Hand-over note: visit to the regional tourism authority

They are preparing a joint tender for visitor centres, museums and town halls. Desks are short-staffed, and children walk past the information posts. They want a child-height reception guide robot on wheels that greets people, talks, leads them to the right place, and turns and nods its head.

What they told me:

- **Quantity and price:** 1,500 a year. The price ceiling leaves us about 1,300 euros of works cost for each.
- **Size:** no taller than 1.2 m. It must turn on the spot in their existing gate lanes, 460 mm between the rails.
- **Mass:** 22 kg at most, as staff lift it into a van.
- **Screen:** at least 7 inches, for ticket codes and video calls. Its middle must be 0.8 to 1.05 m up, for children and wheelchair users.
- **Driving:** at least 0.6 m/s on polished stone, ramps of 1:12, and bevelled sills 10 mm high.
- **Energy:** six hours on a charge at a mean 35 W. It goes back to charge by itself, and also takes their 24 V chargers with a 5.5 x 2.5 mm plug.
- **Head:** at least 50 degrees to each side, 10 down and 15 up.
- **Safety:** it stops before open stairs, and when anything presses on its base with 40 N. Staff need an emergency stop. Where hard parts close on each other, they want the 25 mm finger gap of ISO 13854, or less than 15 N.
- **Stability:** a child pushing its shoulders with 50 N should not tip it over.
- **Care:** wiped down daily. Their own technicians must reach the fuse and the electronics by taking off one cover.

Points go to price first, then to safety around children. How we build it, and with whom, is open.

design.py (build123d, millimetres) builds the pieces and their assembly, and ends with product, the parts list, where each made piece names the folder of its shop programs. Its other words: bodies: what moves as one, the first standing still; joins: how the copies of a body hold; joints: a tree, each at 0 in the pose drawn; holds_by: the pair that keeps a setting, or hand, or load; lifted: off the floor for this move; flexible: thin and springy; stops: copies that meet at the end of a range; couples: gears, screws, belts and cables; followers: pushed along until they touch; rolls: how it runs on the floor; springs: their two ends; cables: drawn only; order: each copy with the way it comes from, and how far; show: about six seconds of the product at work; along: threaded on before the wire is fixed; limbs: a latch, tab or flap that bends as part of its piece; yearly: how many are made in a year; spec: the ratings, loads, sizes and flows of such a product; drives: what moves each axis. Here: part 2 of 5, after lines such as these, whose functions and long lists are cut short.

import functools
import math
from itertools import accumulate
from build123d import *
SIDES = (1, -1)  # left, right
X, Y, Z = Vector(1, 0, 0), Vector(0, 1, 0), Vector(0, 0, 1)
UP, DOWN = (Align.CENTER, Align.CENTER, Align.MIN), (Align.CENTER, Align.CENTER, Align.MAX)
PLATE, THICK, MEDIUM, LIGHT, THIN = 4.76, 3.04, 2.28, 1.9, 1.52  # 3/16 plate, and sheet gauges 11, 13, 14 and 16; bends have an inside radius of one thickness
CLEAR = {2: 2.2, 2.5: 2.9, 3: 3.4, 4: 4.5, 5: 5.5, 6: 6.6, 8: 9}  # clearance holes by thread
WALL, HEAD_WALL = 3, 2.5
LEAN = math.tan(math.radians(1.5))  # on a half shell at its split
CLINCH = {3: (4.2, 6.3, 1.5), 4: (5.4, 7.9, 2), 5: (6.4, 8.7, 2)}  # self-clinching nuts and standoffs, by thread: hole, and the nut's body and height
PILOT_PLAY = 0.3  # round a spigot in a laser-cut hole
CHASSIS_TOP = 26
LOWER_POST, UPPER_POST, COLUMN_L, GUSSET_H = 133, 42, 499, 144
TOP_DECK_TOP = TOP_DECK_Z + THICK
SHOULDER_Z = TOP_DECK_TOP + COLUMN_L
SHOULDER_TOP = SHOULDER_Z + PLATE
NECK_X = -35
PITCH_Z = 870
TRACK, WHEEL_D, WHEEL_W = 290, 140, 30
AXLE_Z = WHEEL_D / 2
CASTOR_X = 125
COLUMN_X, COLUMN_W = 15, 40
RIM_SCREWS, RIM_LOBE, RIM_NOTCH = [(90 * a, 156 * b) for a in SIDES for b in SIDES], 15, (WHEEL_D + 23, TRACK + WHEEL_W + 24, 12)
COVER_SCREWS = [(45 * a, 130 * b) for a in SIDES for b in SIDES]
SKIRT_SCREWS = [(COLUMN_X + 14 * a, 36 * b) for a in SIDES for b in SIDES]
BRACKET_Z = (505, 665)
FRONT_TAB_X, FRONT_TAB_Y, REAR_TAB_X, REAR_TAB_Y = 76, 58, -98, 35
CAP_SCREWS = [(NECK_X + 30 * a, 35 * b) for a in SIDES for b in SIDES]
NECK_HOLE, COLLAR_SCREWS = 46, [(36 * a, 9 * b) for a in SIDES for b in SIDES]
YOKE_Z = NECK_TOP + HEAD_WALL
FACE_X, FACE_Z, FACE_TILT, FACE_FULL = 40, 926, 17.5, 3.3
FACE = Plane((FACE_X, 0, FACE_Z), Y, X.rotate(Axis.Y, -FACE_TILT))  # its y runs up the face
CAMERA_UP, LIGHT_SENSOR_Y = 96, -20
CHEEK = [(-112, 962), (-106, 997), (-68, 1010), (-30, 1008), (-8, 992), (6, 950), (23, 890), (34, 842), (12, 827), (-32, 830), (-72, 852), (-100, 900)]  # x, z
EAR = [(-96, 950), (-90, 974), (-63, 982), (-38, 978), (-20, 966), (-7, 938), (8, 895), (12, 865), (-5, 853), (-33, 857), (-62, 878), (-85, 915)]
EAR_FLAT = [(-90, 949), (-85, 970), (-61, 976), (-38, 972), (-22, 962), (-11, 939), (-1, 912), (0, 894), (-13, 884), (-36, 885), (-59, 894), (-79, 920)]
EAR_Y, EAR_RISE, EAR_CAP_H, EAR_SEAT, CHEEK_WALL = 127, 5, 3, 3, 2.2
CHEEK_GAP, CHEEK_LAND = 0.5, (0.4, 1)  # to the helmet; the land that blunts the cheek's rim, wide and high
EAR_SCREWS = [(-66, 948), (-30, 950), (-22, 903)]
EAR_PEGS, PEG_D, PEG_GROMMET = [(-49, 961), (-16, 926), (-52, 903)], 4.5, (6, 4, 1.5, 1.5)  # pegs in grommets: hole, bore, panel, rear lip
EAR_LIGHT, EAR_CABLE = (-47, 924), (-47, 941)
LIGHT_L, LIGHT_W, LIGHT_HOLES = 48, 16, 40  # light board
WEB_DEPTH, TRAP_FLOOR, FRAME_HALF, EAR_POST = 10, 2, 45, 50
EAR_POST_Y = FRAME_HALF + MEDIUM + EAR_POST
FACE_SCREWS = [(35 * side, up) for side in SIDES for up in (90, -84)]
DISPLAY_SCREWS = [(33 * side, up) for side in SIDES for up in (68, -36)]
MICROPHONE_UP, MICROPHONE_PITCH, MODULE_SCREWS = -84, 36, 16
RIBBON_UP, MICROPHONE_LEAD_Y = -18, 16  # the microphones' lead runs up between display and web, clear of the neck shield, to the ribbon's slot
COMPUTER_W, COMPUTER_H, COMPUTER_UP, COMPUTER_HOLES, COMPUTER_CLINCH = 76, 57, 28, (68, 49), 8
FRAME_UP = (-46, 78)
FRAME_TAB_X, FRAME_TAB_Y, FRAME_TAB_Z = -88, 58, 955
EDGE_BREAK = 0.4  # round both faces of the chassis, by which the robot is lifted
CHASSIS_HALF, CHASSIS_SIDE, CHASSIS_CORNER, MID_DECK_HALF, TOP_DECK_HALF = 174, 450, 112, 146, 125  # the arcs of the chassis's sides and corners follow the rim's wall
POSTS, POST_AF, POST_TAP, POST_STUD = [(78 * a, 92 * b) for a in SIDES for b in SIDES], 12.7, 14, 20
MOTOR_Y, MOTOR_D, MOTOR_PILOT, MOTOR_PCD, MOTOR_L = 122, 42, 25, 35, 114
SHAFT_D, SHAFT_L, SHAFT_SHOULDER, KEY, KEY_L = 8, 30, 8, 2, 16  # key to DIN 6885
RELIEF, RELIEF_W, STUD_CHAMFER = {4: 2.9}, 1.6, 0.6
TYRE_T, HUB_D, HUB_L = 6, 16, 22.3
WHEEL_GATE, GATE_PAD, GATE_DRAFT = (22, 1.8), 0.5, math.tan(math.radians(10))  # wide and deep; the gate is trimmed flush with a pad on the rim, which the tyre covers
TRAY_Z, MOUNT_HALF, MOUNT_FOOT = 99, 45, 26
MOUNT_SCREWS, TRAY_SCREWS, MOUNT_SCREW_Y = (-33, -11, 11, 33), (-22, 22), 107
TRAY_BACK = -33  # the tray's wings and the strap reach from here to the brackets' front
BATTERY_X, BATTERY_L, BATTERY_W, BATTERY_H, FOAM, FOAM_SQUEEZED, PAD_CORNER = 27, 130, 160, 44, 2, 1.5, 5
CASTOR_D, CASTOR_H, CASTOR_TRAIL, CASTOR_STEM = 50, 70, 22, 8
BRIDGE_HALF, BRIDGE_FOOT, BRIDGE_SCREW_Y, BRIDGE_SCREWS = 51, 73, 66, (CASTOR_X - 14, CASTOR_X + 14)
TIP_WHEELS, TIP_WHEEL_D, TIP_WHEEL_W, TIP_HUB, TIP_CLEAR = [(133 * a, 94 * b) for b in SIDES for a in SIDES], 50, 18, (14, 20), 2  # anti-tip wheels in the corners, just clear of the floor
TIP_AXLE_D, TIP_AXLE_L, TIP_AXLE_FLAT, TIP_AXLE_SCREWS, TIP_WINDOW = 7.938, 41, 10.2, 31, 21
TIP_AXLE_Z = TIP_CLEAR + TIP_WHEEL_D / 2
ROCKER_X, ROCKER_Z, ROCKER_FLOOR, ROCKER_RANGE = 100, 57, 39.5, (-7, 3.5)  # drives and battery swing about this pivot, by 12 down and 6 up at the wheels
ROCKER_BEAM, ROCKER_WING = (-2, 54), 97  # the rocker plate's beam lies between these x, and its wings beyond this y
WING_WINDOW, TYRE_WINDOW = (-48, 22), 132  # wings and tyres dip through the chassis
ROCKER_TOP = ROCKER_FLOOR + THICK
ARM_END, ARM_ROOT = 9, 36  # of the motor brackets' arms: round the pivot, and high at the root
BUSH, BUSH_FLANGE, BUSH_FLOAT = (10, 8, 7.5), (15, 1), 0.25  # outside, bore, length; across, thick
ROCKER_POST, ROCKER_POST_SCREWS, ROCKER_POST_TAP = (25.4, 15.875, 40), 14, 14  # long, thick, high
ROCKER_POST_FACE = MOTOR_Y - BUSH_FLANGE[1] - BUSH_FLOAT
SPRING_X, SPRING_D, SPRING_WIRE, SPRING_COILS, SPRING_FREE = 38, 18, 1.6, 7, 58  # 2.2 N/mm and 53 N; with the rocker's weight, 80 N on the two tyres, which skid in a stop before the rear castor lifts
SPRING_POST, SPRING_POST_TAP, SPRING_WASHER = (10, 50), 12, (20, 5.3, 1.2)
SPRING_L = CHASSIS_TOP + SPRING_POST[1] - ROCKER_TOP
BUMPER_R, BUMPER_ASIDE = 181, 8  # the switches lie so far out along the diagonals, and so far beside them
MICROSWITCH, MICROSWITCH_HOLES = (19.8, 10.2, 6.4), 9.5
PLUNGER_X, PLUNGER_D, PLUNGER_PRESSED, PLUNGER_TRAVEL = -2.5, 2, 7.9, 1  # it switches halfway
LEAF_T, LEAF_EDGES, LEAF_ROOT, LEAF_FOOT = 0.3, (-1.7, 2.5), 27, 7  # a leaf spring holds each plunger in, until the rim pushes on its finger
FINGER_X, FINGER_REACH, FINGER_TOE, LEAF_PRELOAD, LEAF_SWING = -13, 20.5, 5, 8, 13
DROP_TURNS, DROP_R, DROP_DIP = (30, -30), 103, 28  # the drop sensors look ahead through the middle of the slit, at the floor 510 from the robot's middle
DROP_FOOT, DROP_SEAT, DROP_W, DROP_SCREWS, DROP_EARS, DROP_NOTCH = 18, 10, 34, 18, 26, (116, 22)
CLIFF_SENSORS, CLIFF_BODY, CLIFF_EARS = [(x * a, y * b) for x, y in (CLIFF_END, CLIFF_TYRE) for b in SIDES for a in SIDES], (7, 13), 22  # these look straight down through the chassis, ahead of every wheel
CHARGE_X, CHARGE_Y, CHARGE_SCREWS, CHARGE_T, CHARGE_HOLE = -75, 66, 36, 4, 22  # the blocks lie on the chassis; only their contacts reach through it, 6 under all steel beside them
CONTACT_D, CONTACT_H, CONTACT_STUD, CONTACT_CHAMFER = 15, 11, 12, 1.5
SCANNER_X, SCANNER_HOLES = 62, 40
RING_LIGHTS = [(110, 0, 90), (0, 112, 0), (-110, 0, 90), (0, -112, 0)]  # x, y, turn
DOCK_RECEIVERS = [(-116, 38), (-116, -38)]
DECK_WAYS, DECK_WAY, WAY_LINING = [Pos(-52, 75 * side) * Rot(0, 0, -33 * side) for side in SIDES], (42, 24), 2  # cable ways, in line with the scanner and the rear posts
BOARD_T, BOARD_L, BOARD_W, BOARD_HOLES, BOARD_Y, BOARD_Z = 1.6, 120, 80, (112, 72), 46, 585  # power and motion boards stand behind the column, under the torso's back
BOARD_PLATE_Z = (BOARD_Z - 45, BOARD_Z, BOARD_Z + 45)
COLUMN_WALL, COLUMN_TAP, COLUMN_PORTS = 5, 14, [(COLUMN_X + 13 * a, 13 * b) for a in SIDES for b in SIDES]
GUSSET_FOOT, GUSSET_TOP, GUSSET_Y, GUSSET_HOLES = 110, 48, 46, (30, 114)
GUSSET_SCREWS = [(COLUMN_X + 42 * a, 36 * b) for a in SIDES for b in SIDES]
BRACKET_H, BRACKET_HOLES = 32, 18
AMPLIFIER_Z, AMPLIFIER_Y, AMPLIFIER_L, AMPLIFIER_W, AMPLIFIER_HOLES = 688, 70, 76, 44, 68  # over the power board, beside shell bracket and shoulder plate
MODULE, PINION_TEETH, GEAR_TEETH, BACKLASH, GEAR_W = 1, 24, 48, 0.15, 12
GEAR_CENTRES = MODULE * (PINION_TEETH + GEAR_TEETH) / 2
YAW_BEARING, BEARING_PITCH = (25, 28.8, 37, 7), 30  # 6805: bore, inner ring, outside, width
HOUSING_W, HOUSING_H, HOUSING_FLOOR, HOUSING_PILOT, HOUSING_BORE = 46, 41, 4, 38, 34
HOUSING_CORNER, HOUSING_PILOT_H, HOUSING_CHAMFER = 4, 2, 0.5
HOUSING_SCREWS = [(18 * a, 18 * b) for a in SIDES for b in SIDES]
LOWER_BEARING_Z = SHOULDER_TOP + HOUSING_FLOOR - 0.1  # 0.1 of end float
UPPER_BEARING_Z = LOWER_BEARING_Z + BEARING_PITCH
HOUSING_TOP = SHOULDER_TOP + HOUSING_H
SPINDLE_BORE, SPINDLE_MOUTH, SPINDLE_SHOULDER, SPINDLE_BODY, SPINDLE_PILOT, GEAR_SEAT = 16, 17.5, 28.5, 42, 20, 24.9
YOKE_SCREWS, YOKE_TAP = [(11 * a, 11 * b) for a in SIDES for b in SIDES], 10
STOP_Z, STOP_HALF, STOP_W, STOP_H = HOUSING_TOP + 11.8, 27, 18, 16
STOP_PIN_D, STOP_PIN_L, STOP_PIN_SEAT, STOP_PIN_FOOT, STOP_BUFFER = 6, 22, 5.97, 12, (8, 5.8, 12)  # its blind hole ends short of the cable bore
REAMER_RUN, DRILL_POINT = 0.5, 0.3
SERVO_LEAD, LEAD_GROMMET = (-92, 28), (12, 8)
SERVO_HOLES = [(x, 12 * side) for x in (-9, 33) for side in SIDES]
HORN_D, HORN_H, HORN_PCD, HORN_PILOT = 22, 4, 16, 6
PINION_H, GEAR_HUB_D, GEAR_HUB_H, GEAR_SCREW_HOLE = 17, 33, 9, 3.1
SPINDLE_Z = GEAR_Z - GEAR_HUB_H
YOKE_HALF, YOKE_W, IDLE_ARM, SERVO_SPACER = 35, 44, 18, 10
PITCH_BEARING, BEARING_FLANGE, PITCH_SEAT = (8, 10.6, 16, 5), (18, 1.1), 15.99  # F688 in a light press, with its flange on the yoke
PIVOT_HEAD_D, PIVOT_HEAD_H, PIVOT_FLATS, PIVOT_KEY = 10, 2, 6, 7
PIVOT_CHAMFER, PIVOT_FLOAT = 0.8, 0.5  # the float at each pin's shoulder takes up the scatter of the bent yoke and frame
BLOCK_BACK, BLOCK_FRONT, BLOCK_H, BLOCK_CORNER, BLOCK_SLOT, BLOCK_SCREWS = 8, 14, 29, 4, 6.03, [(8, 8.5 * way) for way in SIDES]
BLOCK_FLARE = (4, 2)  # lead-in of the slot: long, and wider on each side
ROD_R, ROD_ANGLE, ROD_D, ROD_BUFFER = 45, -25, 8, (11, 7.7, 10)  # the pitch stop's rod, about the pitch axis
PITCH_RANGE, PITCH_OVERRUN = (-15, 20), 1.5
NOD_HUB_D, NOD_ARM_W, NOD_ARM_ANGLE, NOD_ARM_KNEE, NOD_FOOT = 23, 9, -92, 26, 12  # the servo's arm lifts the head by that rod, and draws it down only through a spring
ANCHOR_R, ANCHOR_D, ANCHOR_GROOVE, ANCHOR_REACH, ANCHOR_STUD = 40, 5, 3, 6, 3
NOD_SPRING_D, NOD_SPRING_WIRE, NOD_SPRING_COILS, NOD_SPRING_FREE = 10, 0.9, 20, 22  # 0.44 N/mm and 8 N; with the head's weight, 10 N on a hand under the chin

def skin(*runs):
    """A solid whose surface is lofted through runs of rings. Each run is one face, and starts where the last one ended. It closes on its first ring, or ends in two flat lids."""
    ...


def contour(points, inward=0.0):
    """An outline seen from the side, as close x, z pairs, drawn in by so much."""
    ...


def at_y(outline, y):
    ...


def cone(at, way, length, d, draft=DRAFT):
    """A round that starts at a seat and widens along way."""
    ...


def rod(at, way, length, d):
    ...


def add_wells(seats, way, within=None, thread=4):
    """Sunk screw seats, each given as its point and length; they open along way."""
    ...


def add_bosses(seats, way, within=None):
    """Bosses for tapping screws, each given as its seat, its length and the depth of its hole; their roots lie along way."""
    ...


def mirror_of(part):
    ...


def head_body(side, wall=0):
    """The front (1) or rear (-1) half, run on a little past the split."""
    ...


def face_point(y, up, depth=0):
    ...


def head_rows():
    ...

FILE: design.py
def head_flank(x, z):
    """How far the helmet reaches to the left at that place."""
    ahead = lambda row: (x - row[0]) * math.cos(math.radians(row[2])) + (z - row[1]) * math.sin(math.radians(row[2]))
    a, b = next((a, b) for a, b in zip(head_rows(), head_rows()[1:]) if ahead(b) <= 0)
    _, middle_z, tilt, high, wide, full = (u + (v - u) * ahead(a) / (ahead(a) - ahead(b)) for u, v in zip(a, b))
    return wide * (1 - abs((z - middle_z) / math.cos(math.radians(tilt)) / high) ** full) ** (1 / full)


GROMMET_Y = EAR_Y - EAR_SEAT - CHEEK_WALL + PEG_GROMMET[2]


@functools.cache
def make_left_cheek():
    """The raised side of the helmet, with the sunk seat of the ear."""
    wall, seat = CHEEK_WALL, EAR_Y - EAR_SEAT
    on_head = lambda outline, above: [Vector(x, head_flank(x, z) + above, z) for x, z in outline]

    def rise(outer, inner, above, top, share=1):
        lift = [(top - p.Y) * share for p in on_head(inner, above)]
        return [[p + Y * h * t * t for p, h in zip(on_head([(a + (c - a) * t, b + (d - b) * t) for (a, b), (c, d) in zip(outer, inner)], above), lift)] for t in (0, 0.25, 0.5, 0.75, 1)]

    outside, inside = rise(contour(CHEEK, 1), contour(EAR, -3), wall + 0.6, EAR_Y), rise(contour(CHEEK, 2.6), contour(EAR, -2.4), CHEEK_GAP, EAR_Y - wall, 0.87)
    lip, foot = on_head(contour(CHEEK), CHEEK_GAP + CHEEK_LAND[1]), on_head(contour(CHEEK, CHEEK_LAND[0]), CHEEK_GAP)
    with BuildPart() as cheek:
        add(skin([at_y(contour(EAR, 0.2), seat)], [at_y(contour(EAR), EAR_Y)], [outside[-1]], outside[-2::-1], [lip], [foot], [inside[0]], inside[1:], [at_y(contour(EAR, -2), seat - wall)]))
        add_wells([((x, EAR_POST_Y, z), seat - 1 - EAR_POST_Y) for x, z in EAR_SCREWS], Y, thread=3)
        add_bosses([((EAR_LIGHT[0] + LIGHT_HOLES / 2 * side, seat - 9, EAR_LIGHT[1]), 8, 10) for side in SIDES], Y)  # for the light board
        add([rod((x, seat - 5, z), Y, 8, d) for (x, z), d in [*((peg, PEG_GROMMET[0]) for peg in EAR_PEGS), (EAR_CABLE, 10)]], mode=Mode.SUBTRACT)
        add([cone((x, GROMMET_Y, z), Y, 2, 10) for x, z in EAR_PEGS], mode=Mode.SUBTRACT)  # thinned for the grommets
    return cheek.part


def make_right_cheek():
    with BuildPart() as cheek:
        add(mirror_of(make_left_cheek()))
    return cheek.part


def make_left_ear_ring():
    """A light guide that slopes up from the cheek to the ear cap."""
    seat, top = EAR_Y - EAR_SEAT, EAR_Y + EAR_RISE
    foot = at_y(contour(EAR, 0.75), seat)
    with BuildPart() as ring:
        add(skin([foot], [at_y(contour(EAR, 0.85), EAR_Y - 0.5)], [at_y(contour(EAR_FLAT, -0.5), top)], [at_y(contour(EAR_FLAT, 4), top)], [at_y(contour(EAR_FLAT, 3.8), top - 2)], [at_y(contour(EAR_FLAT, 0.5), top - 2)],
                 [at_y(contour(EAR, 2.6), seat + 0.8)], [at_y(contour(EAR, 2.5), seat)], [foot]))
    return ring.part


def make_right_ear_ring():
    with BuildPart() as ring:
        add(mirror_of(make_left_ear_ring()))
    return ring.part


def make_left_ear_cap():
    foot, tip = EAR_Y + EAR_RISE, EAR_Y - EAR_SEAT - 5
    with BuildPart() as cap:
        add(skin([at_y(contour(EAR_FLAT), foot)], [at_y(contour(EAR_FLAT, k), foot + EAR_CAP_H * h) for k, h in ((0.4, 0.45), (1.5, 0.82), (3.5, 1))]))
        add(skin([at_y(contour(EAR_FLAT, 3), foot - 1)], [at_y(contour(EAR_FLAT, 3.5), foot + 0.8)]), mode=Mode.SUBTRACT)
        for x, z in EAR_PEGS:  # cored pegs that press into the cheek's grommets
            add([cone((x, tip, z), Y, 1, PEG_D - 1.2, 0.5), cone((x, tip + 1, z), Y, foot - tip, PEG_D - 0.2)])
            add(cone((x, foot + 0.8, z), -Y, foot - tip + 1, 1.8), mode=Mode.SUBTRACT)
    return cap.part


def make_right_ear_cap():
    with BuildPart() as cap:
        add(mirror_of(make_left_ear_cap()))
    return cap.part


def make_touch_foil():
    """Under the crown"""
    with BuildPart() as foil:
        add(head_body(-1, HEAD_WALL + 0.15) & Solid.make_box(40, 60, 60, Plane((NECK_X - 48, -30, FACE_Z + 80))))
        add(head_body(-1, HEAD_WALL + 0.75), mode=Mode.SUBTRACT)
    return foil.part


# ---------------------------------------------------------------- sheet metal, all of it

def add_strip(plane, corners, thickness, start, end, bend=1):
    """Bent sheet: its middle line runs through corners on the plane, and it reaches from start to end along the plane's normal. Its inside radius is bend thicknesses."""
    with BuildSketch(plane.offset(start)) as section:
        with BuildLine():
            FilletPolyline(*corners, radius=(bend + 0.5) * thickness)
        trace(line_width=thickness)
    extrude(section.sketch, end - start, plane.z_dir)


def add_holes(points, way, d, depth=20):
    add([rod(Vector(p) - way * depth / 2, way, depth, d) for p in points], mode=Mode.SUBTRACT)


def circles(points, d):
    with Locations(*points):
        Circle(d / 2, mode=Mode.SUBTRACT)


def grid(x, y, size):
    return [(x + size[0] / 2 * a, y + size[1] / 2 * b) for a in SIDES for b in SIDES]


def bolt_circle(d, start=45):
    return [(d / 2 * math.cos(math.radians(start + 90 * k)), d / 2 * math.sin(math.radians(start + 90 * k))) for k in range(4)]


def pair(x, y, pitch, turn=0):
    return [(x + pitch / 2 * side * math.cos(math.radians(turn)), y + pitch / 2 * side * math.sin(math.radians(turn))) for side in SIDES]


def plan_view(point):
    return point.X, point.Y


def bumper_place(end, side):
    """The middle of a bumper switch in a corner of the chassis, with its y away from the rim. Two lie on their leaves' feet, and two are turned over."""
    out, aside, up = Vector(end, side).normalized(), Vector(-end, side).normalized(), Z * end * side
    return Location(Plane(out * BUMPER_R + aside * BUMPER_ASIDE + Z * (CHASSIS_TOP + (MICROSWITCH[2] + LEAF_T) / 2) + up * LEAF_T / 2, aside, up))


MOUNT_POINTS = [(x, MOUNT_SCREW_Y * side) for side in SIDES for x in MOUNT_SCREWS]
TRAY_POINTS = [(x, MOUNT_SCREW_Y * side) for side in SIDES for x in TRAY_SCREWS]
BRIDGE_POINTS = [(x * end, BRIDGE_SCREW_Y * side) for end in SIDES for x in BRIDGE_SCREWS for side in SIDES]
ROCKER_POST_POINTS = [p for side in SIDES for p in pair(ROCKER_X, (ROCKER_POST_FACE - ROCKER_POST[1] / 2) * side, ROCKER_POST_SCREWS)]
CONTACTS = pair(CHARGE_X, 0, 2 * CHARGE_Y, 90)
CHARGE_POINTS = [p for x, y in CONTACTS for p in pair(x, y, CHARGE_SCREWS)]
TIP_AXLE_POINTS = [p for x, y in TIP_WHEELS for p in pair(x, y, TIP_AXLE_SCREWS, 90)]
CLIFF_POINTS = [p for x, y in CLIFF_SENSORS for p in pair(x, y, CLIFF_EARS, 90)]
BUMPERS = [bumper_place(end, side) for side in SIDES for end in SIDES]
BUMPER_POINTS = [plan_view((place * Pos(x, y)).position) for place in BUMPERS for x, y in pair(0, 0, MICROSWITCH_HOLES)]
DROP_HOLES = pair(DROP_R - DROP_FOOT + 6, 0, DROP_SCREWS, 90)
DROP_POINTS = [plan_view(Vector(p).rotate(Axis.Z, turn)) for turn in DROP_TURNS for p in DROP_HOLES]
BOARD_POINTS = [p for side in SIDES for p in grid(0, BOARD_Y * side, BOARD_HOLES)] + pair(AMPLIFIER_Z - BOARD_Z, AMPLIFIER_Y, AMPLIFIER_HOLES)
RING_LIGHT_POINTS = [p for x, y, turn in RING_LIGHTS for p in pair(x, y, LIGHT_HOLES, turn)]
RECEIVER_POINTS = [p for x, y in DOCK_RECEIVERS for p in pair(x, y, 12, 90)]
YAW_SERVO_POINTS = [(NECK_X - GEAR_CENTRES - x, y) for x, y in SERVO_HOLES]
COLUMN_SIDE_Z = [TOP_DECK_TOP + z for z in GUSSET_HOLES] + [z + BRACKET_HOLES / 2 * way for z in BRACKET_Z for way in SIDES]
CHASSIS_TAPPED = {4: BRIDGE_POINTS + CHARGE_POINTS, 3: CLIFF_POINTS, 2: BUMPER_POINTS}


def chassis_blank():
    past, (back, front) = 80, WING_WINDOW
    with BuildPart() as plate:
        with BuildSketch() as outline:
            Circle(CHASSIS_SIDE)
            for centre in bolt_circle(2 * (CHASSIS_SIDE - CHASSIS_HALF), 0):
                with Locations(Pos(*centre) * Rot(0, 0, 45)):
                    Circle(CHASSIS_SIDE, mode=Mode.INTERSECT)
            fillet(outline.vertices(), CHASSIS_CORNER)
            with Locations(*[(0, (MOTOR_Y + 5 + past / 2) * side) for side in SIDES]):
                RectangleRounded(TYRE_WINDOW, past, 6, mode=Mode.SUBTRACT)  # wheels
            with Locations(*[((back + front) / 2, (ROCKER_WING - 4 + past / 2) * side) for side in SIDES]):
                RectangleRounded(front - back, past, 6, mode=Mode.SUBTRACT)  # rocker
            with Locations(*[((CASTOR_X + past / 2) * side, 0) for side in SIDES]):
                SlotCenterToCenter(past, 2 * BRIDGE_HALF, mode=Mode.SUBTRACT)  # castors
            with Locations(*[(x + math.copysign((past - TIP_WHEEL_D) / 2 - 2, x), y) for x, y in TIP_WHEELS]):
                RectangleRounded(past, TIP_WINDOW, 4, mode=Mode.SUBTRACT)  # anti-tip wheels
            fillet([v for edge in outline.edges().filter_by(GeomType.LINE) for v in edge.vertices() if Vector(v).length > CHASSIS_HALF], 3)  # the rim lands on these corners
            with Locations(*CLIFF_SENSORS):
                RectangleRounded(*(size + 2 * PILOT_PLAY for size in CLIFF_BODY), 1.5, mode=Mode.SUBTRACT)
            circles(POSTS + ROCKER_POST_POINTS + [(SPRING_X, 0)], CLEAR[5])
            circles(RIM_SCREWS + TIP_AXLE_POINTS, CLEAR[4])
            for thread, points in CHASSIS_TAPPED.items():
                circles(points, thread)
            circles(CONTACTS, CHARGE_HOLE)
        extrude(amount=PLATE)
    return plate.part


def open_rims(face):
    """A plate's outline and its windows, without the screw holes."""
    return [face.outer_wire(), *(wire for wire in face.inner_wires() if wire.bounding_box().size.X > CLIFF_BODY[0])]


def make_chassis_plate():
    with BuildPart() as plate:
        add(chassis_blank())
        chamfer([edge for face in plate.faces().filter_by(Plane.XY) for rim in open_rims(face) for edge in rim.edges()], EDGE_BREAK)
        for thread, points in CHASSIS_TAPPED.items():
            with Locations(*[Pos(*point) * Rot(180, 0, 0) for point in points]):
                CounterSinkHole(thread / 2, thread / 2 + EDGE_BREAK, counter_sink_angle=90)  # takes the tap's burr off the underside
    return plate.part


LEAF_BEND, LEAF_Y, LEAF_Z = 4, PLUNGER_PRESSED + LEAF_T / 2, -(MICROSWITCH[2] + LEAF_T) / 2


def make_bumper_leaf():
    """Its foot is clamped with the switch; its blade lies on the plunger, and its finger reaches past the switch to the rim."""
    r, (low, high) = (LEAF_BEND + 0.5) * LEAF_T, LEAF_EDGES
    with BuildPart() as leaf:
        with BuildSketch(Plane.XZ):
            with BuildLine():
                Line((-MICROSWITCH[0] / 2, LEAF_Z), (LEAF_ROOT - r, LEAF_Z))
                CenterArc((LEAF_ROOT - r, LEAF_Z + r), r, -90, 90)
                Line((LEAF_ROOT, LEAF_Z + r), (LEAF_ROOT, high))
            trace(line_width=LEAF_T)
        extrude(amount=LEAF_FOOT / 2, both=True)
        add_strip(Plane.XY, [(LEAF_ROOT, 0), (LEAF_ROOT, LEAF_Y), (FINGER_X, LEAF_Y), (FINGER_X, -FINGER_REACH), (FINGER_X - FINGER_TOE, 1 - FINGER_REACH)], LEAF_T, low, high, LEAF_BEND)
        add_holes(pair(0, 0, MICROSWITCH_HOLES), Z, CLEAR[2])
    return leaf.part


@functools.cache
def make_left_motor_bracket():
    """A side of the rocker, with an arm that reaches forward to the pivot. The gearhead's face lies on y = 0, with the motor toward -y."""
    half, low, tip = THICK / 2, ROCKER_Z - ARM_END, ROCKER_X + ARM_END
    with BuildPart() as bracket:
        add_strip(Plane.YZ, [(-MOUNT_FOOT, ROCKER_TOP + half), (half, ROCKER_TOP + half), (half, TRAY_Z - half), (-MOUNT_FOOT, TRAY_Z - half)], THICK, -MOUNT_HALF, MOUNT_HALF)
        with BuildSketch(Plane.XZ) as arm:
            Polygon((MOUNT_HALF, low), (tip, low), (tip, ROCKER_Z + ARM_END), (MOUNT_HALF, low + ARM_ROOT), align=None)
            fillet(arm.vertices().group_by(Axis.X)[-1], ARM_END - 1)
        extrude(amount=-THICK)
        add_holes([(ROCKER_X, 0, ROCKER_Z)], Y, BUSH[0])
        add_holes([(0, 0, AXLE_Z)], Y, MOTOR_PILOT + PILOT_PLAY)
        add_holes([(x, 0, AXLE_Z + z) for x, z in bolt_circle(MOTOR_PCD)], Y, CLEAR[4])
        add_holes([(x, MOUNT_SCREW_Y - MOTOR_Y, ROCKER_TOP) for x in MOUNT_SCREWS], Z, CLINCH[5][0])
        add_holes([(x, MOUNT_SCREW_Y - MOTOR_Y, TRAY_Z) for x in TRAY_SCREWS], Z, CLINCH[4][0])
    return bracket.part


def make_right_motor_bracket():
    with BuildPart() as bracket:
        add(mirror_of(make_left_motor_bracket()))
    return bracket.part


def make_rocker_plate():
    """Joins the motor brackets, which stand on its wings; the spring bears on its beam."""
    (back, front), edge = ROCKER_BEAM, MOTOR_Y - THICK
    with BuildPart() as plate:
        with BuildSketch() as outline:
            with BuildLine():
                Polyline((front, 0), (front, edge), (-MOUNT_HALF, edge), (-MOUNT_HALF, ROCKER_WING), (back, ROCKER_WING), (back, 0))
                mirror(about=Plane.XZ)
            make_face()
            fillet(outline.vertices().filter_by(lambda v: abs(v.Y) > 1), 5)
            with Locations((SPRING_X - 0.8, 0)):
                SlotCenterToCenter(4, SPRING_POST[0] + 1, mode=Mode.SUBTRACT)
            circles(MOUNT_POINTS, CLEAR[5])
        extrude(amount=THICK)
    return plate.part


def hat(half, foot, low, high, thickness):
    """The middle line of a hat section: so wide inside, standing on low, with the underside of its top at high."""
    t = thickness / 2
    return [(-foot, low + t), (-half - t, low + t), (-half - t, high + t), (half + t, high + t), (half + t, low + t), (foot, low + t)]


def make_castor_bridge():
    with BuildPart() as bridge:
        add_strip(Plane.YZ, hat(BRIDGE_HALF, BRIDGE_FOOT, CHASSIS_TOP, CASTOR_H, MEDIUM), MEDIUM, CASTOR_X - 24, CASTOR_X + 24)
        add_holes([(CASTOR_X, 0, CASTOR_H)], Z, CASTOR_STEM + 0.4)
        add_holes([(x, y, CHASSIS_TOP) for x, y in BRIDGE_POINTS[:4]], Z, CLEAR[4])
    return bridge.part


def make_battery_tray():
    half, back, front, side = THIN / 2, BATTERY_X - BATTERY_L / 2 - 2, BATTERY_X + BATTERY_L / 2 + 2, BATTERY_W / 2 + 1
    with BuildPart() as tray:
        add_strip(Plane.XZ, [(back - half, TRAY_Z + 16), (back - half, TRAY_Z + half), (front + half, TRAY_Z + half), (front + half, TRAY_Z + 16)], THIN, -side, side)
        with BuildSketch(Plane.XY.offset(TRAY_Z)):  # wings that lie on the motor brackets
            with Locations(((TRAY_BACK + MOUNT_HALF) / 2, 0)):
                RectangleRounded(MOUNT_HALF - TRAY_BACK, 2 * MOUNT_SCREW_Y + 20, 5)
            circles(TRAY_POINTS, CLEAR[4])
        extrude(amount=THIN)
    return tray.part


BATTERY_Z = TRAY_Z + THIN + FOAM_SQUEEZED
STRAP_Z = BATTERY_Z + BATTERY_H + FOAM_SQUEEZED


def make_battery_strap():
    with BuildPart() as strap:
        add_strip(Plane.YZ, hat(BATTERY_W / 2 + 1.5, MOUNT_SCREW_Y + 10, TRAY_Z + THIN, STRAP_Z, THIN), THIN, TRAY_BACK, MOUNT_HALF)
        add_holes([(x, y, TRAY_Z) for x, y in TRAY_POINTS], Z, CLEAR[4])
    return strap.part


def make_battery_pad():
    with BuildPart() as pad:
        with BuildSketch():
            RectangleRounded(56, BATTERY_W - 10, PAD_CORNER)
        extrude(amount=FOAM)
    return pad.part


def make_mid_deck():
    with BuildPart() as deck:
        with BuildSketch():
            RectangleRounded(2 * MID_DECK_HALF, 2 * MID_DECK_HALF, 104)
            with Locations(*DECK_WAYS):
                SlotOverall(*DECK_WAY, mode=Mode.SUBTRACT)
            circles(POSTS, CLEAR[5])
            circles(COVER_SCREWS, CLINCH[4][0])
            circles(grid(SCANNER_X, 0, (SCANNER_HOLES, SCANNER_HOLES)), CLEAR[3])
        extrude(amount=LIGHT)
    return deck.part


def make_top_deck():
    with BuildPart() as deck:
        with BuildSketch() as outline:
            RectangleRounded(2 * TOP_DECK_HALF, 2 * TOP_DECK_HALF, 72)
            with Locations(*[Rot(0, 0, turn) * Pos(DROP_NOTCH[0], 0) for turn in DROP_TURNS]):
                Rectangle(TOP_DECK_HALF, DROP_NOTCH[1], align=(Align.MIN, Align.CENTER), mode=Mode.SUBTRACT)  # the drop sensors look through these
            fillet(outline.vertices(Select.LAST), 3)
            with Locations(*DECK_WAYS):
                SlotOverall(*DECK_WAY, mode=Mode.SUBTRACT)
            circles(POSTS + COLUMN_PORTS, CLEAR[5])
            circles(GUSSET_SCREWS, CLEAR[4])
            circles(RING_LIGHT_POINTS, CLINCH[3][0])
            circles(RECEIVER_POINTS, CLEAR[3])
            circles(DROP_POINTS, 3)
        extrude(amount=THICK)
    return deck.part


DROP_LOOK = X.rotate(Axis.Y, DROP_DIP)
DROP_FACE = Plane(Vector(DROP_R, 0, MEDIUM / 2) + DROP_LOOK.cross(Y) * DROP_SEAT + DROP_LOOK * MEDIUM / 2, Y, DROP_LOOK)


def make_drop_bracket():
    """Stands on the top deck, so far along x from the robot's middle; the sensor sits under its tab."""
    tip = DROP_FACE.from_local_coords((0, 8, -MEDIUM / 2))
    with BuildPart() as bracket:
        add_strip(Plane.XZ, [(DROP_R - DROP_FOOT, MEDIUM / 2), (DROP_R, MEDIUM / 2), side_view(tip)], MEDIUM, -DROP_W / 2, DROP_W / 2)
        add_holes(DROP_HOLES, Z, CLEAR[3])
        add_holes([DROP_FACE.from_local_coords(p) for p in pair(0, 0, DROP_EARS)], DROP_LOOK, 3, 8)
    return bracket.part


def make_board_plate():
    """Lies on the back of the column, with its x up. Its tongue carries the amplifier."""
    with BuildPart() as plate:
        with BuildSketch():
            RectangleRounded(BOARD_L + 4, 2 * BOARD_Y + BOARD_W + 4, 6)
            with Locations((AMPLIFIER_Z - BOARD_Z - 6, AMPLIFIER_Y)):
                RectangleRounded(AMPLIFIER_L + 16, 20, 6)
            circles(BOARD_POINTS, CLINCH[3][0])
            circles([(z - BOARD_Z, 0) for z in BOARD_PLATE_Z], CLEAR[4])
        extrude(amount=MEDIUM)
    return plate.part


def make_gusset():
    """Braces the column on the top deck, and carries the skirt."""
    half, face = LIGHT / 2, COLUMN_W / 2
    with BuildPart() as gusset:
        add_strip(Plane.YZ, [(GUSSET_Y, half), (face + half, half), (face + half, GUSSET_H - half), (GUSSET_Y, GUSSET_H - half)], LIGHT, -GUSSET_FOOT / 2, GUSSET_FOOT / 2)
        with BuildSketch(Plane.XZ):
            with BuildLine():
                Polyline((0, 0), (GUSSET_FOOT / 2, 0), (GUSSET_FOOT / 2, 14), (GUSSET_TOP / 2, GUSSET_H - 14), (GUSSET_TOP / 2, GUSSET_H), (0, GUSSET_H))
                mirror(about=Plane.YZ)
            make_face()
        extrude(amount=GUSSET_Y, both=True, mode=Mode.INTERSECT)
        add_holes([(0, face, z) for z in GUSSET_HOLES], Y, CLEAR[4])
        add_holes([(x - COLUMN_X, y, z) for points, z in ((GUSSET_SCREWS, 0), (SKIRT_SCREWS, GUSSET_H)) for x, y in points if y > 0], Z, CLINCH[4][0])
    return gusset.part


def make_shell_bracket():
    """Runs fore and aft on the column's side, with a tab for each torso shell."""
    half, face = LIGHT / 2, COLUMN_W / 2
    with BuildPart() as bracket:
        add_strip(Plane.XY, [(REAR_TAB_X + half, REAR_TAB_Y + 8), (REAR_TAB_X + half, face + half), (FRONT_TAB_X - half, face + half), (FRONT_TAB_X - half, FRONT_TAB_Y + 7)], LIGHT, -BRACKET_H / 2, BRACKET_H / 2)
        add_holes([(COLUMN_X, face, BRACKET_HOLES / 2 * way) for way in SIDES], Y, CLEAR[4])
        add_holes([(FRONT_TAB_X, FRONT_TAB_Y, 0)], X, CLEAR[3] + 0.4)
        add_holes([(REAR_TAB_X, REAR_TAB_Y, 0)], X, CLINCH[4][0])
    return bracket.part


def make_shoulder_plate():
    with BuildPart() as plate:
        with BuildSketch():
            with Locations((-37, 0)):
                RectangleRounded(152, 88, 22)
            circles([(NECK_X, 0)], HOUSING_PILOT + PILOT_PLAY)
            circles([(NECK_X - GEAR_CENTRES, 0)], HORN_D + 1)
            circles(COLUMN_PORTS, CLEAR[5])
            circles(CAP_SCREWS + [(NECK_X + x, y) for x, y in HOUSING_SCREWS], 4)
            circles(YAW_SERVO_POINTS, CLEAR[3])
            circles([SERVO_LEAD], LEAD_GROMMET[0])
        extrude(amount=PLATE)
    return plate.part


def make_bearing_retainer():
    """Holds the yaw bearings down; its two tabs are the yaw stops."""
    half = THICK / 2
    with BuildPart() as retainer:
        add_strip(Plane.YZ, [(-STOP_HALF - half, STOP_H), (-STOP_HALF - half, half), (STOP_HALF + half, half), (STOP_HALF + half, STOP_H)], THICK, -STOP_W / 2, STOP_W / 2)
        with BuildSketch():
            RectangleRounded(HOUSING_W, HOUSING_W, HOUSING_CORNER)
        extrude(amount=THICK)
        add_holes([(0, 0, 0)], Z, HOUSING_BORE)
        add_holes(HOUSING_SCREWS, Z, CLEAR[4])
    return retainer.part


def about_pitch(r, angle, aside=0):
    """x from the neck's axis and z of a place so far from the pitch axis at that angle, and so far up from that ray."""
    c, s = math.cos(math.radians(angle)), math.sin(math.radians(angle))
    return r * c - aside * s, PITCH_Z + r * s + aside * c


ROD_X, ROD_Z = about_pitch(ROD_R, ROD_ANGLE)
ANCHOR_X, ANCHOR_Z = about_pitch(ANCHOR_R, NOD_ARM_ANGLE)

def make_yoke():
    """Each arm has two horns, which stop the rod of the head frame just past the ends of the nod."""
    half, side, top, buffer = THICK / 2, YOKE_W / 2, PITCH_Z + SERVO_HOLES[-1][0] + 7, ROD_BUFFER[0] / 2
    low, high, root, tip = ROD_ANGLE + PITCH_RANGE[0] - PITCH_OVERRUN, ROD_ANGLE + PITCH_RANGE[1] + PITCH_OVERRUN, ROD_R - buffer - 6, ROD_R + 6
    with BuildPart() as yoke:
        add_strip(Plane.YZ, [(half - YOKE_HALF, top), (half - YOKE_HALF, YOKE_Z + half), (YOKE_HALF - half, YOKE_Z + half), (YOKE_HALF - half, top)], THICK, -side, 2 * tip)
        with BuildSketch(Plane.XZ) as arm:
            Polygon((-side, YOKE_Z), (side, YOKE_Z), (side, YOKE_Z + 3 * THICK), about_pitch(tip, low, -buffer - 10), about_pitch(tip, low, -buffer), about_pitch(root, low, -buffer), about_pitch(root, high, buffer),
                    about_pitch(tip, high, buffer), about_pitch(tip, high, buffer + 10), (side, PITCH_Z + IDLE_ARM), (side, top), (-side, top), align=None)
            fillet(arm.vertices().filter_by(lambda v: v.Y > YOKE_Z + 1 and abs(v.Y - PITCH_Z - IDLE_ARM) > 0.01), 3)
        extrude(amount=YOKE_HALF, both=True, mode=Mode.INTERSECT)
        with Locations((0, -YOKE_HALF, PITCH_Z + IDLE_ARM)):
            Box(2 * YOKE_W, 20, 40, align=UP, mode=Mode.SUBTRACT)  # the idle arm is shorter
        with BuildSketch(Plane.XY.offset(YOKE_Z)):  # ears that carry shield and collar
            RectangleRounded(84, 30, 5)
        extrude(amount=THICK)
        add_holes([(0, 0, YOKE_Z)], Z, SPINDLE_PILOT + PILOT_PLAY)
        add_holes([(x, y, YOKE_Z) for x, y in YOKE_SCREWS], Z, CLEAR[4])
        add_holes([(x, y, YOKE_Z) for x, y in COLLAR_SCREWS], Z, CLEAR[3])
        add_holes([(0, 0, PITCH_Z)], Y, PITCH_SEAT, 3 * YOKE_HALF)
        add_holes([(x, YOKE_HALF, PITCH_Z + up) for up, x in SERVO_HOLES], Y, CLEAR[3])
    return yoke.part


def make_nod_arm():
    """On the pitch servo's horn. Its shank passes down between the servo's spacers, and its foot lies under the rod of the head frame."""
    half, under, heel, toe = NOD_ARM_W / 2, -ROD_D / 2, ROD_R - NOD_FOOT / 2, ROD_R + NOD_FOOT / 2
    shank = lambda r, aside: about_pitch(r, NOD_ARM_ANGLE, aside)
    with BuildPart() as arm:
        with BuildSketch() as outline:
            with Locations((0, -PITCH_Z)):
                Polygon(shank(0, half), shank(0, -half), shank(ANCHOR_R + half, -half), shank(ANCHOR_R + half, half), about_pitch(toe, ROD_ANGLE, under - NOD_ARM_W), about_pitch(toe, ROD_ANGLE, under),
                        about_pitch(heel, ROD_ANGLE, under), shank(NOD_ARM_KNEE, half), align=None)
            Circle(NOD_HUB_D / 2)
            fillet(outline.vertices().filter_by(lambda v: v.Y < -half), 2)
            circles([(0, 0)], HORN_PILOT + PILOT_PLAY)
            circles(bolt_circle(HORN_PCD), CLEAR[2.5])
            circles([(ANCHOR_X, ANCHOR_Z - PITCH_Z)], 3)
        extrude(amount=LIGHT)
    return arm.part


def side_view(point):
    return point.X, point.Z


def make_head_frame():
    """A channel whose web lies behind the display; its walls carry the pivot blocks and, on two lobes, the rod of the pitch stop."""
    half, (low, high), wide = MEDIUM / 2, FRAME_UP, FRAME_HALF + MEDIUM / 2
    web, root, tab = FACE.offset(-WEB_DEPTH), FRAME_TAB_X + 8, 13
    with BuildPart() as frame:
        add_strip(Plane(web.origin, Y, -FACE.y_dir), [(-wide, -125), (-wide, -half), (wide, -half), (wide, -125)], MEDIUM, -high, 30 - low)
        with BuildSketch(Plane.XZ):
            Polygon(*(side_view(face_point(0, up, depth)) for up, depth in ((low - 24, 63), (low - 24, 48), (low, 36), (low, 0), (high, 0), (high, 50))), (root, FRAME_TAB_Z + tab + 8), (root, FRAME_TAB_Z - tab - 8),
                    (NECK_X - 13, PITCH_Z + 14), side_view(face_point(0, low, 98)), align=None)
        extrude(amount=2 * FRAME_HALF, both=True, mode=Mode.INTERSECT)
        for side in SIDES:  # tabs for the rear shell
            add_strip(Plane.XY, [(root + 1, wide * side), (FRAME_TAB_X + half, wide * side), (FRAME_TAB_X + half, (FRAME_TAB_Y + 8) * side)], MEDIUM, FRAME_TAB_Z - tab, FRAME_TAB_Z + tab)
        with BuildSketch(web):
            with Locations((0, 6)):
                RectangleRounded(2 * FRAME_HALF - 8, 198, 8)
        extrude(amount=-MEDIUM)
        with BuildSketch(web):
            with Locations((0, RIBBON_UP)):
                SlotOverall(44, 14)  # ribbons
            with Locations((0, 80)):
                SlotOverall(20, 8)
        extrude(amount=-MEDIUM, mode=Mode.SUBTRACT)
        on_web = lambda points: [face_point(y, up, WEB_DEPTH) for y, up in points]
        add_holes(on_web(grid(0, COMPUTER_UP, COMPUTER_HOLES)), FACE.z_dir, CLINCH[3][0])
        add_holes(on_web(FACE_SCREWS + DISPLAY_SCREWS + MODULE_POINTS), FACE.z_dir, CLEAR[3])
        add_holes([(x, 0, z) for x, z in EAR_SCREWS], Y, CLINCH[3][0], 3 * FRAME_HALF)
        add_holes([(x, 0, z) for x, z in (PIVOT_POINT, ROD_POINT, *BLOCK_POINTS)], Y, CLEAR[4], 3 * FRAME_HALF)
        add_holes([(FRAME_TAB_X, FRAME_TAB_Y * side, FRAME_TAB_Z) for side in SIDES], X, CLINCH[4][0], 10)
    return frame.part


PIVOT_POINT, ROD_POINT, BLOCK_POINTS = (NECK_X, PITCH_Z), (NECK_X + ROD_X, ROD_Z), [(NECK_X + x, PITCH_Z + z) for x, z in BLOCK_SCREWS]
MODULE_POINTS = pair(LIGHT_SENSOR_Y / 2, CAMERA_UP, MODULE_SCREWS - 6) + pair(0, MICROPHONE_UP, MODULE_SCREWS)


def make_charge_block():
    with BuildPart() as block:
        with BuildSketch():
            RectangleRounded(CHARGE_SCREWS + 14, CONTACT_D + 3, 7)
            circles([(0, 0), *pair(0, 0, CHARGE_SCREWS)], CLEAR[4])
        extrude(amount=CHARGE_T)
    return block.part


# ---------------------------------------------------------------- cut, turned and cast pieces, all of them

def add_turned(profile):
    """The body that a profile of r, z points gives about z."""
    with BuildSketch(Plane.XZ) as section:
        Polygon(*profile, align=None)
    revolve(section.sketch, Axis.Z)


def add_blind(at, way, d, depth):
    """A tapped hole at its major diameter."""
    add(rod(at, way, depth, d), mode=Mode.SUBTRACT)


def column_section():
    with BuildSketch() as section:
        RectangleRounded(COLUMN_W, COLUMN_W, 3)
        with BuildSketch(mode=Mode.SUBTRACT) as hollow:
            Rectangle(COLUMN_W - 2 * COLUMN_WALL, COLUMN_W - 2 * COLUMN_WALL)
            with GridLocations(COLUMN_W, COLUMN_W, 2, 2):
                RectangleRounded(24, 24, 5, mode=Mode.SUBTRACT)
            fillet(hollow.vertices().filter_by(lambda v: max(abs(v.X), abs(v.Y)) > COLUMN_W / 2 - COLUMN_WALL - 0.1), 1)
        circles([(x - COLUMN_X, y) for x, y in COLUMN_PORTS], 4.2)  # screw ports, at the core size of M5
    return section.sketch


def make_column():
    with BuildPart() as column:
        extrude(column_section(), COLUMN_L)
        add([rod((x - COLUMN_X, y, z), way, COLUMN_TAP, 5) for x, y in COLUMN_PORTS for z, way in ((0, Z), (COLUMN_L, -Z))], mode=Mode.SUBTRACT)
        add_holes([(0, 0, z - TOP_DECK_TOP) for z in COLUMN_SIDE_Z], Y, 4, 2 * COLUMN_W)
        add_holes([(-COLUMN_W / 2, 0, z - TOP_DECK_TOP) for z in BOARD_PLATE_Z], X, 4, 10)
    return column.part


def hexagon_post(length):
    with BuildPart() as post:
        with BuildSketch():
            RegularPolygon(POST_AF / 2, 6, major_radius=False)
        extrude(amount=length)
        add_blind((0, 0, 0), Z, 5, POST_TAP)
        add_blind((0, 0, length), -Z, 5, POST_TAP)
    return post.part


def make_lower_post():
    return hexagon_post(LOWER_POST)


def make_upper_post():
    """A steel stud joins it to the lower post."""
    return hexagon_post(UPPER_POST)


ROCKER_POST_AXIS = ROCKER_Z - CHASSIS_TOP


def make_rocker_post():
    with BuildPart() as post:
        Box(*ROCKER_POST, align=UP)
        add_holes([(0, 0, ROCKER_POST_AXIS)], Y, 6)
        for x, y in pair(0, 0, ROCKER_POST_SCREWS):
            add_blind((x, y, 0), Z, 5, ROCKER_POST_TAP)
    return post.part


def stud_profile(d, length):
    """A threaded stud from its shoulder at z = 0 to its tip at -length, with its relief."""
    return [(0, 0), (RELIEF[d] / 2, 0), (RELIEF[d] / 2, -RELIEF_W), (d / 2, -RELIEF_W), (d / 2, STUD_CHAMFER - length), (d / 2 - STUD_CHAMFER, -length), (0, -length)]


def make_charge_contact():
    with BuildPart() as contact:
        add_turned([(0, 0), (CONTACT_D / 2, 0), (CONTACT_D / 2, CONTACT_H - CONTACT_CHAMFER), (CONTACT_D / 2 - CONTACT_CHAMFER, CONTACT_H), (0, CONTACT_H)])
        add_turned(stud_profile(4, CONTACT_STUD))
    return contact.part


def make_rocker_spring():
    """The room that its coils take, as fitted"""
    with BuildPart() as spring:
        Cylinder(SPRING_D / 2, SPRING_L, align=UP)
        Cylinder(SPRING_D / 2 - SPRING_WIRE, SPRING_L, align=UP, mode=Mode.SUBTRACT)
    return spring.part


NOD_SPRING_L = math.dist((ANCHOR_X, ANCHOR_Z), (ROD_X, ROD_Z)) - (ANCHOR_D + ROD_D + NOD_SPRING_WIRE) / 2


def make_nod_spring():
    """The room that its coils take, as fitted; its hooks reach round the anchor and the rod"""
    with BuildPart() as spring:
        Cylinder(NOD_SPRING_D / 2, NOD_SPRING_L, align=UP)
        Cylinder(NOD_SPRING_D / 2 - NOD_SPRING_WIRE, NOD_SPRING_L, align=UP, mode=Mode.SUBTRACT)
    return spring.part


TIP_AXLE_SEAT = TIP_AXLE_Z - CHASSIS_TOP


def make_corner_axle():
    """The flats at its ends lie on the chassis, and its round middle in the window between them."""
    with BuildPart() as axle:
        Cylinder(TIP_AXLE_D / 2, TIP_AXLE_L, rotation=(0, 90, 0))
        with Locations(*[(TIP_AXLE_L / 2 * side, 0, TIP_AXLE_SEAT) for side in SIDES]):
            Box(2 * TIP_AXLE_FLAT, TIP_AXLE_D, TIP_AXLE_D, align=UP, mode=Mode.SUBTRACT)
        add_holes(pair(0, 0, TIP_AXLE_SCREWS), Z, 4)
    return axle.part


WHEEL_RIM_R = WHEEL_D / 2 - TYRE_T


def gate_section(out, wide, deep):
    """On the wheel's parting plane, so far outside its rim."""
    x, half = WHEEL_RIM_R + out, wide / 2
    return Wire.make_polygon([(x, -half, 0), (x, half, 0), *((x - LEAN * deep, (half - GATE_DRAFT * deep) * side, deep) for side in SIDES)])


def gate_pad():
    return Solid.extrude(Face(gate_section(GATE_PAD, *WHEEL_GATE)), -X * 3)


def wheel_casting():
    """z = 0 is the middle of the tread, and +z points away from the motor. A skin closes the cored bore until it is drilled."""
    h, r, hub, end, web = WHEEL_W / 2, WHEEL_RIM_R, HUB_D / 2, HUB_L - WHEEL_W / 2, 1.5
    with BuildPart() as wheel:
        with BuildSketch(Plane.XZ) as section:
            Polygon((3.6, -h), (hub - 0.4, -h), (hub, -web), (r - 3.5, -web), (r - 3, -h), (r - 0.4, -h), (r, 0), (r - 0.4, h), (r - 3, h), (r - 3.5, web), (hub, web), (hub - 0.2, end), (0, end), (0, end - 3), (3.2, end - 3), align=None)
            fillet(section.vertices().filter_by(lambda v: abs(abs(v.Y) - web) < 0.01), 1.5)
        revolve(axis=Axis.Z)
        add(gate_pad())
        for way in SIDES:  # ribs
            rib = Solid.make_loft([Wire.make_polygon([(hub - 2, -w, z * way), (r - 2, -w, z * way), (r - 2, w, z * way), (hub - 2, w, z * way)]) for z, w in ((1, 1.4), (6, 1.2))])
            add([rib.rotate(Axis.Z, 60 * k + 30) for k in range(6)])
    return wheel.part


KEYWAY_TO = SHAFT_D / 2 + 1


def make_wheel():
    with BuildPart() as wheel:
        add(wheel_casting())
        Cylinder(SHAFT_D / 2, 2 * WHEEL_W, mode=Mode.SUBTRACT)
        Box(KEYWAY_TO, KEY, 2 * WHEEL_W, align=(Align.MIN, Align.CENTER, Align.CENTER), mode=Mode.SUBTRACT)
    return wheel.part


def make_tyre():
    h, r, outside = WHEEL_W / 2, WHEEL_RIM_R, WHEEL_D / 2
    with BuildPart() as tyre:
        with BuildSketch(Plane.XZ):
            with BuildLine():
                Polyline((r, 0), (r - 0.4, h), (outside - 4, h))
                RadiusArc((outside - 4, h), (outside - 0.4, h - 3.5), 3.7)
                Line((outside - 0.4, h - 3.5), (outside, 0))
                mirror(about=Plane.XZ)
            make_face()
        revolve(axis=Axis.Z)
        add(gate_pad(), mode=Mode.SUBTRACT)
    return tyre.part


HOUSING_SEAT = LOWER_BEARING_Z - SHOULDER_TOP


def make_yaw_housing():
    with BuildPart() as housing:
        with BuildSketch():
            RectangleRounded(HOUSING_W, HOUSING_W, HOUSING_CORNER)
        extrude(amount=HOUSING_H)
        Cylinder(HOUSING_PILOT / 2, HOUSING_PILOT_H, align=DOWN)
        with Locations((0, 0, HOUSING_H)):
            CounterBoreHole(HOUSING_BORE / 2, YAW_BEARING[2] / 2, HOUSING_H - HOUSING_SEAT)
            Cone(YAW_BEARING[2] / 2, YAW_BEARING[2] / 2 + HOUSING_CHAMFER, HOUSING_CHAMFER, align=DOWN, mode=Mode.SUBTRACT)
        add_holes(HOUSING_SCREWS, Z, CLEAR[4], 3 * HOUSING_H)
    return housing.part


SPACER_D, SPACER_BORE, SPACER_L = SPINDLE_SHOULDER, 25.2, BEARING_PITCH - YAW_BEARING[3]


def make_bearing_spacer():
    """Stands between the inner rings."""
    with BuildPart() as spacer:
        Cylinder(SPACER_D / 2, SPACER_L, align=UP)
        Cylinder(SPACER_BORE / 2, SPACER_L, align=UP, mode=Mode.SUBTRACT)
    return spacer.part


CIRCLIP_GROOVE, CIRCLIP_W, CIRCLIP_T = 23.9, 1.3, 1.2  # DIN 471, 25
GEAR_SCREW_Z, MOUTH_H = SPINDLE_Z + GEAR_HUB_H / 2, (SPINDLE_MOUTH - SPINDLE_BORE) / 2 / math.tan(math.radians(59))


def spindle_outline():
    """r, z from the gear's end to the pilot of the yoke. The upper bearing slides along to a short press seat at its shoulder; spacer and circlip hold the lower one."""
    slip, seat, gear, shoulder, body = (YAW_BEARING[0] - 0.02) / 2, (YAW_BEARING[0] + 0.01) / 2, GEAR_SEAT / 2, UPPER_BEARING_Z + YAW_BEARING[3], HOUSING_TOP + THICK + 1
    return [(gear - 0.5, SPINDLE_Z), (gear, SPINDLE_Z + 0.5), (gear, SHOULDER_Z), (slip, SHOULDER_Z + 1), (slip, UPPER_BEARING_Z - 1), (seat, UPPER_BEARING_Z), (seat, shoulder), (SPINDLE_SHOULDER / 2, shoulder),
            (SPINDLE_SHOULDER / 2, body), (SPINDLE_BODY / 2, body), (SPINDLE_BODY / 2, YOKE_Z), (SPINDLE_PILOT / 2, YOKE_Z), (SPINDLE_PILOT / 2, YOKE_Z + 2), (SPINDLE_PILOT / 2 - 0.5, YOKE_Z + 2.5)]


def make_yaw_spindle():
    outline, bore, mouth = spindle_outline(), SPINDLE_BORE / 2, SPINDLE_MOUTH / 2
    top = outline[-1][1]
    with BuildPart() as spindle:
        add_turned([(bore, SPINDLE_Z + MOUTH_H), (mouth, SPINDLE_Z), *outline, (mouth, top), (bore, top - MOUTH_H)])  # the bore's mouths are countersunk for the cables
        with BuildSketch(Plane.XY.offset(LOWER_BEARING_Z)):
            Circle(SPINDLE_SHOULDER / 2)
            Circle(CIRCLIP_GROOVE / 2, mode=Mode.SUBTRACT)
        extrude(amount=-CIRCLIP_W, mode=Mode.SUBTRACT)
        for x, y in YOKE_SCREWS:
            add_blind((x, y, YOKE_Z), -Z, 4, YOKE_TAP)
        add_holes([(0, 0, GEAR_SCREW_Z)], Y, 3, 2 * GEAR_SEAT)
        add_blind((STOP_PIN_FOOT - REAMER_RUN, 0, STOP_Z), X, STOP_PIN_SEAT, SPINDLE_BODY)
        add(Solid.make_cone(STOP_PIN_SEAT / 2, 0, DRILL_POINT * STOP_PIN_SEAT, Plane((STOP_PIN_FOOT - REAMER_RUN, 0, STOP_Z), z_dir=-X)), mode=Mode.SUBTRACT)
    return spindle.part


def teeth(count):
    """The outline of an involute spur gear, with a tooth on +x."""
    pitch = MODULE * count / 2
    base, root, tip = pitch * math.cos(math.radians(20)), pitch - 1.25 * MODULE, pitch + MODULE
    roll = lambda r: math.sqrt(max(r * r / base / base - 1, 0)) - math.acos(min(base / r, 1))
    half = lambda r: (math.pi * MODULE / 2 - BACKLASH) / (2 * pitch) + roll(pitch) - roll(r)
    at = lambda r, angle: (r * math.cos(angle), r * math.sin(angle))
    radii, edges = [root + (tip - root) * k / 4 for k in range(5)], []
    for k in range(count):
        turn, step = 2 * math.pi * k / count, 2 * math.pi / count
        rising, falling = [at(r, turn - half(r)) for r in radii], [at(r, turn + half(r)) for r in radii[::-1]]
        edges += [Edge.make_spline(rising), Edge.make_three_point_arc(rising[-1], at(tip, turn), falling[0]), Edge.make_spline(falling),
                  Edge.make_three_point_arc(falling[-1], at(root, turn + step / 2), at(root, turn + step - half(root)))]
    return Face(Wire(edges))


def make_yaw_gear():
    with BuildPart() as gear:
        extrude(teeth(GEAR_TEETH), GEAR_W, Z)
        Cylinder(GEAR_HUB_D / 2, GEAR_HUB_H, align=DOWN)
        add_holes([(0, 0, 0)], Z, YAW_BEARING[0], 4 * GEAR_W)
        add_holes([(0, 0, -GEAR_HUB_H / 2)], Y, GEAR_SCREW_HOLE, 2 * GEAR_HUB_D)
    return gear.part


PINION_HUB_D, PINION_W = 21, GEAR_W + 1
PINION_HOLES = bolt_circle(HORN_PCD, 45 + 180 / PINION_TEETH)


def make_yaw_pinion():
    with BuildPart() as pinion:
        extrude(teeth(PINION_TEETH), PINION_W, Z)
        Cylinder(PINION_HUB_D / 2, PINION_H, align=UP)
        add_holes([(0, 0, 0)], Z, HORN_PILOT, 3 * PINION_H)
        add_holes(PINION_HOLES, Z, CLEAR[2.5], 3 * PINION_H)
    return pinion.part


PIVOT_SHOULDER = PIVOT_HEAD_H + PIVOT_FLOAT
PIVOT_Y = YOKE_HALF - THICK - BEARING_FLANGE[1] - PIVOT_SHOULDER  # the pins' inner ends
PIVOT_L, PIVOT_TAP = FRAME_HALF - PIVOT_Y, 10


def pivot_outline():
    """r, z from the head to the keyed end."""
    r = PITCH_BEARING[0] / 2 - 0.005
    return [(PIVOT_HEAD_D / 2, 0), (PIVOT_HEAD_D / 2, PIVOT_HEAD_H), (r, PIVOT_HEAD_H), (r, PIVOT_L - PIVOT_CHAMFER), (r - PIVOT_CHAMFER, PIVOT_L)]


def make_pivot_pin():
    with BuildPart() as pin:
        add_turned([(0, 0), *pivot_outline(), (0, PIVOT_L)])
        add_blind((0, 0, PIVOT_L), -Z, 4, PIVOT_TAP)
        with Locations(*[(0, (PIVOT_FLATS / 2 + 2) * side, PIVOT_L) for side in SIDES]):
            Box(10, 4, PIVOT_KEY, align=DOWN, mode=Mode.SUBTRACT)
    return pin.part


FLAT_HALF = math.sqrt(PITCH_BEARING[0] ** 2 - PIVOT_FLATS ** 2) / 2
BLOCK_T = PIVOT_KEY - 0.2


def make_pivot_block():
    """Its slot slides over the flats of a pivot pin, and keeps the pin from turning under its screw."""
    throat, mouth = BLOCK_FLARE[0] - BLOCK_BACK, BLOCK_SLOT / 2 + BLOCK_FLARE[1]
    with BuildPart() as block:
        with BuildSketch():
            with Locations(((BLOCK_FRONT - BLOCK_BACK) / 2, 0)):
                RectangleRounded(BLOCK_BACK + BLOCK_FRONT, BLOCK_H, BLOCK_CORNER)
            with Locations((FLAT_HALF - BLOCK_BACK, 0)):
                SlotCenterToCenter(2 * BLOCK_BACK, BLOCK_SLOT, mode=Mode.SUBTRACT)
            Polygon((-BLOCK_BACK, -mouth), (throat, -BLOCK_SLOT / 2), (throat, BLOCK_SLOT / 2), (-BLOCK_BACK, mouth), align=None, mode=Mode.SUBTRACT)
            circles(BLOCK_SCREWS, 4)
        extrude(amount=-BLOCK_T)
    return block.part


def board(length, width, holes):
    with BuildPart() as bare:
        with BuildSketch():
            RectangleRounded(length, width, 2)
            circles(holes, 3.2)
        extrude(amount=BOARD_T)
    return bare.part


def make_power_board():
    return board(BOARD_L, BOARD_W, grid(0, 0, BOARD_HOLES))


def make_motion_board():
    return board(BOARD_L, BOARD_W, grid(0, 0, BOARD_HOLES))


def make_amplifier_board():
    return board(AMPLIFIER_L, AMPLIFIER_W, pair(0, 0, AMPLIFIER_HOLES))


def make_light_board():
    return board(LIGHT_L, LIGHT_W, pair(0, 0, LIGHT_HOLES))


# ---------------------------------------------------------------- bought parts, all of them

SCREW_HEADS = {("ISO7380", 4): (7.6, 2.2), ("ISO7380", 5): (9.5, 2.75), ("ISO7045", 2): (4, 1.6), ("ISO7045", 3): (5.6, 2.4), ("TAPPING", 2.9): (5.5, 2.4), ("ISO4762", 2.5): (4.5, 2.5), ("ISO4762", 4): (7, 4)}
NUTS, INSERTS = {3: (5.5, 2.4), 4: (7, 3.2), 8: (13, 6.8)}, {4: (6.6, 5.6, 1.8), 8: (12.2, 10.4, 2.4)}  # ISO 4032: across flats, height; ISO 10511: the collar round the nylon insert


@functools.cache
def make_screw(standard, d, length):
    head, high = SCREW_HEADS[standard, d]
    with BuildPart() as screw:
        Cylinder(head / 2, high, align=UP)
        if standard != "ISO4762":
            fillet(screw.edges().sort_by(Axis.Z)[-1], 0.7 * high)
        Cylinder(d / 2, length, align=DOWN)
        chamfer(screw.edges().sort_by(Axis.Z)[0], 0.12 * d)
        with BuildSketch(Plane.XY.offset(high)) as recess:
            if standard in ("ISO7380", "ISO4762"):
                RegularPolygon(0.31 * d, 6, major_radius=False)
            else:
                Rectangle(d, d / 5)
                Rectangle(d / 5, d)
        extrude(recess.sketch, -0.6 * high, mode=Mode.SUBTRACT)
    return screw.part


def make_nut(d, insert=False):
    with BuildPart() as nut:
        with BuildSketch():
            RegularPolygon(NUTS[d][0] / 2, 6, major_radius=False)
            Circle(d / 2, mode=Mode.SUBTRACT)
        extrude(amount=NUTS[d][1])
        if insert:
            (foot, top, high), z = INSERTS[d], NUTS[d][1]
            add_turned([(d / 2, z), (foot / 2, z), (top / 2, z + high), (d / 2, z + high)])
    return nut.part


def make_clinch_nut(d):
    shank, body, high = CLINCH[d]
    with BuildPart() as nut:
        add_turned([(d / 2, -0.9), (shank / 2, -0.9), (shank / 2, 0), (body / 2, 0), (body / 2, high), (d / 2, high)])
    return nut.part


TAG_T, TAG_BEND, TAG_H = 0.3, 5.5, 8.65
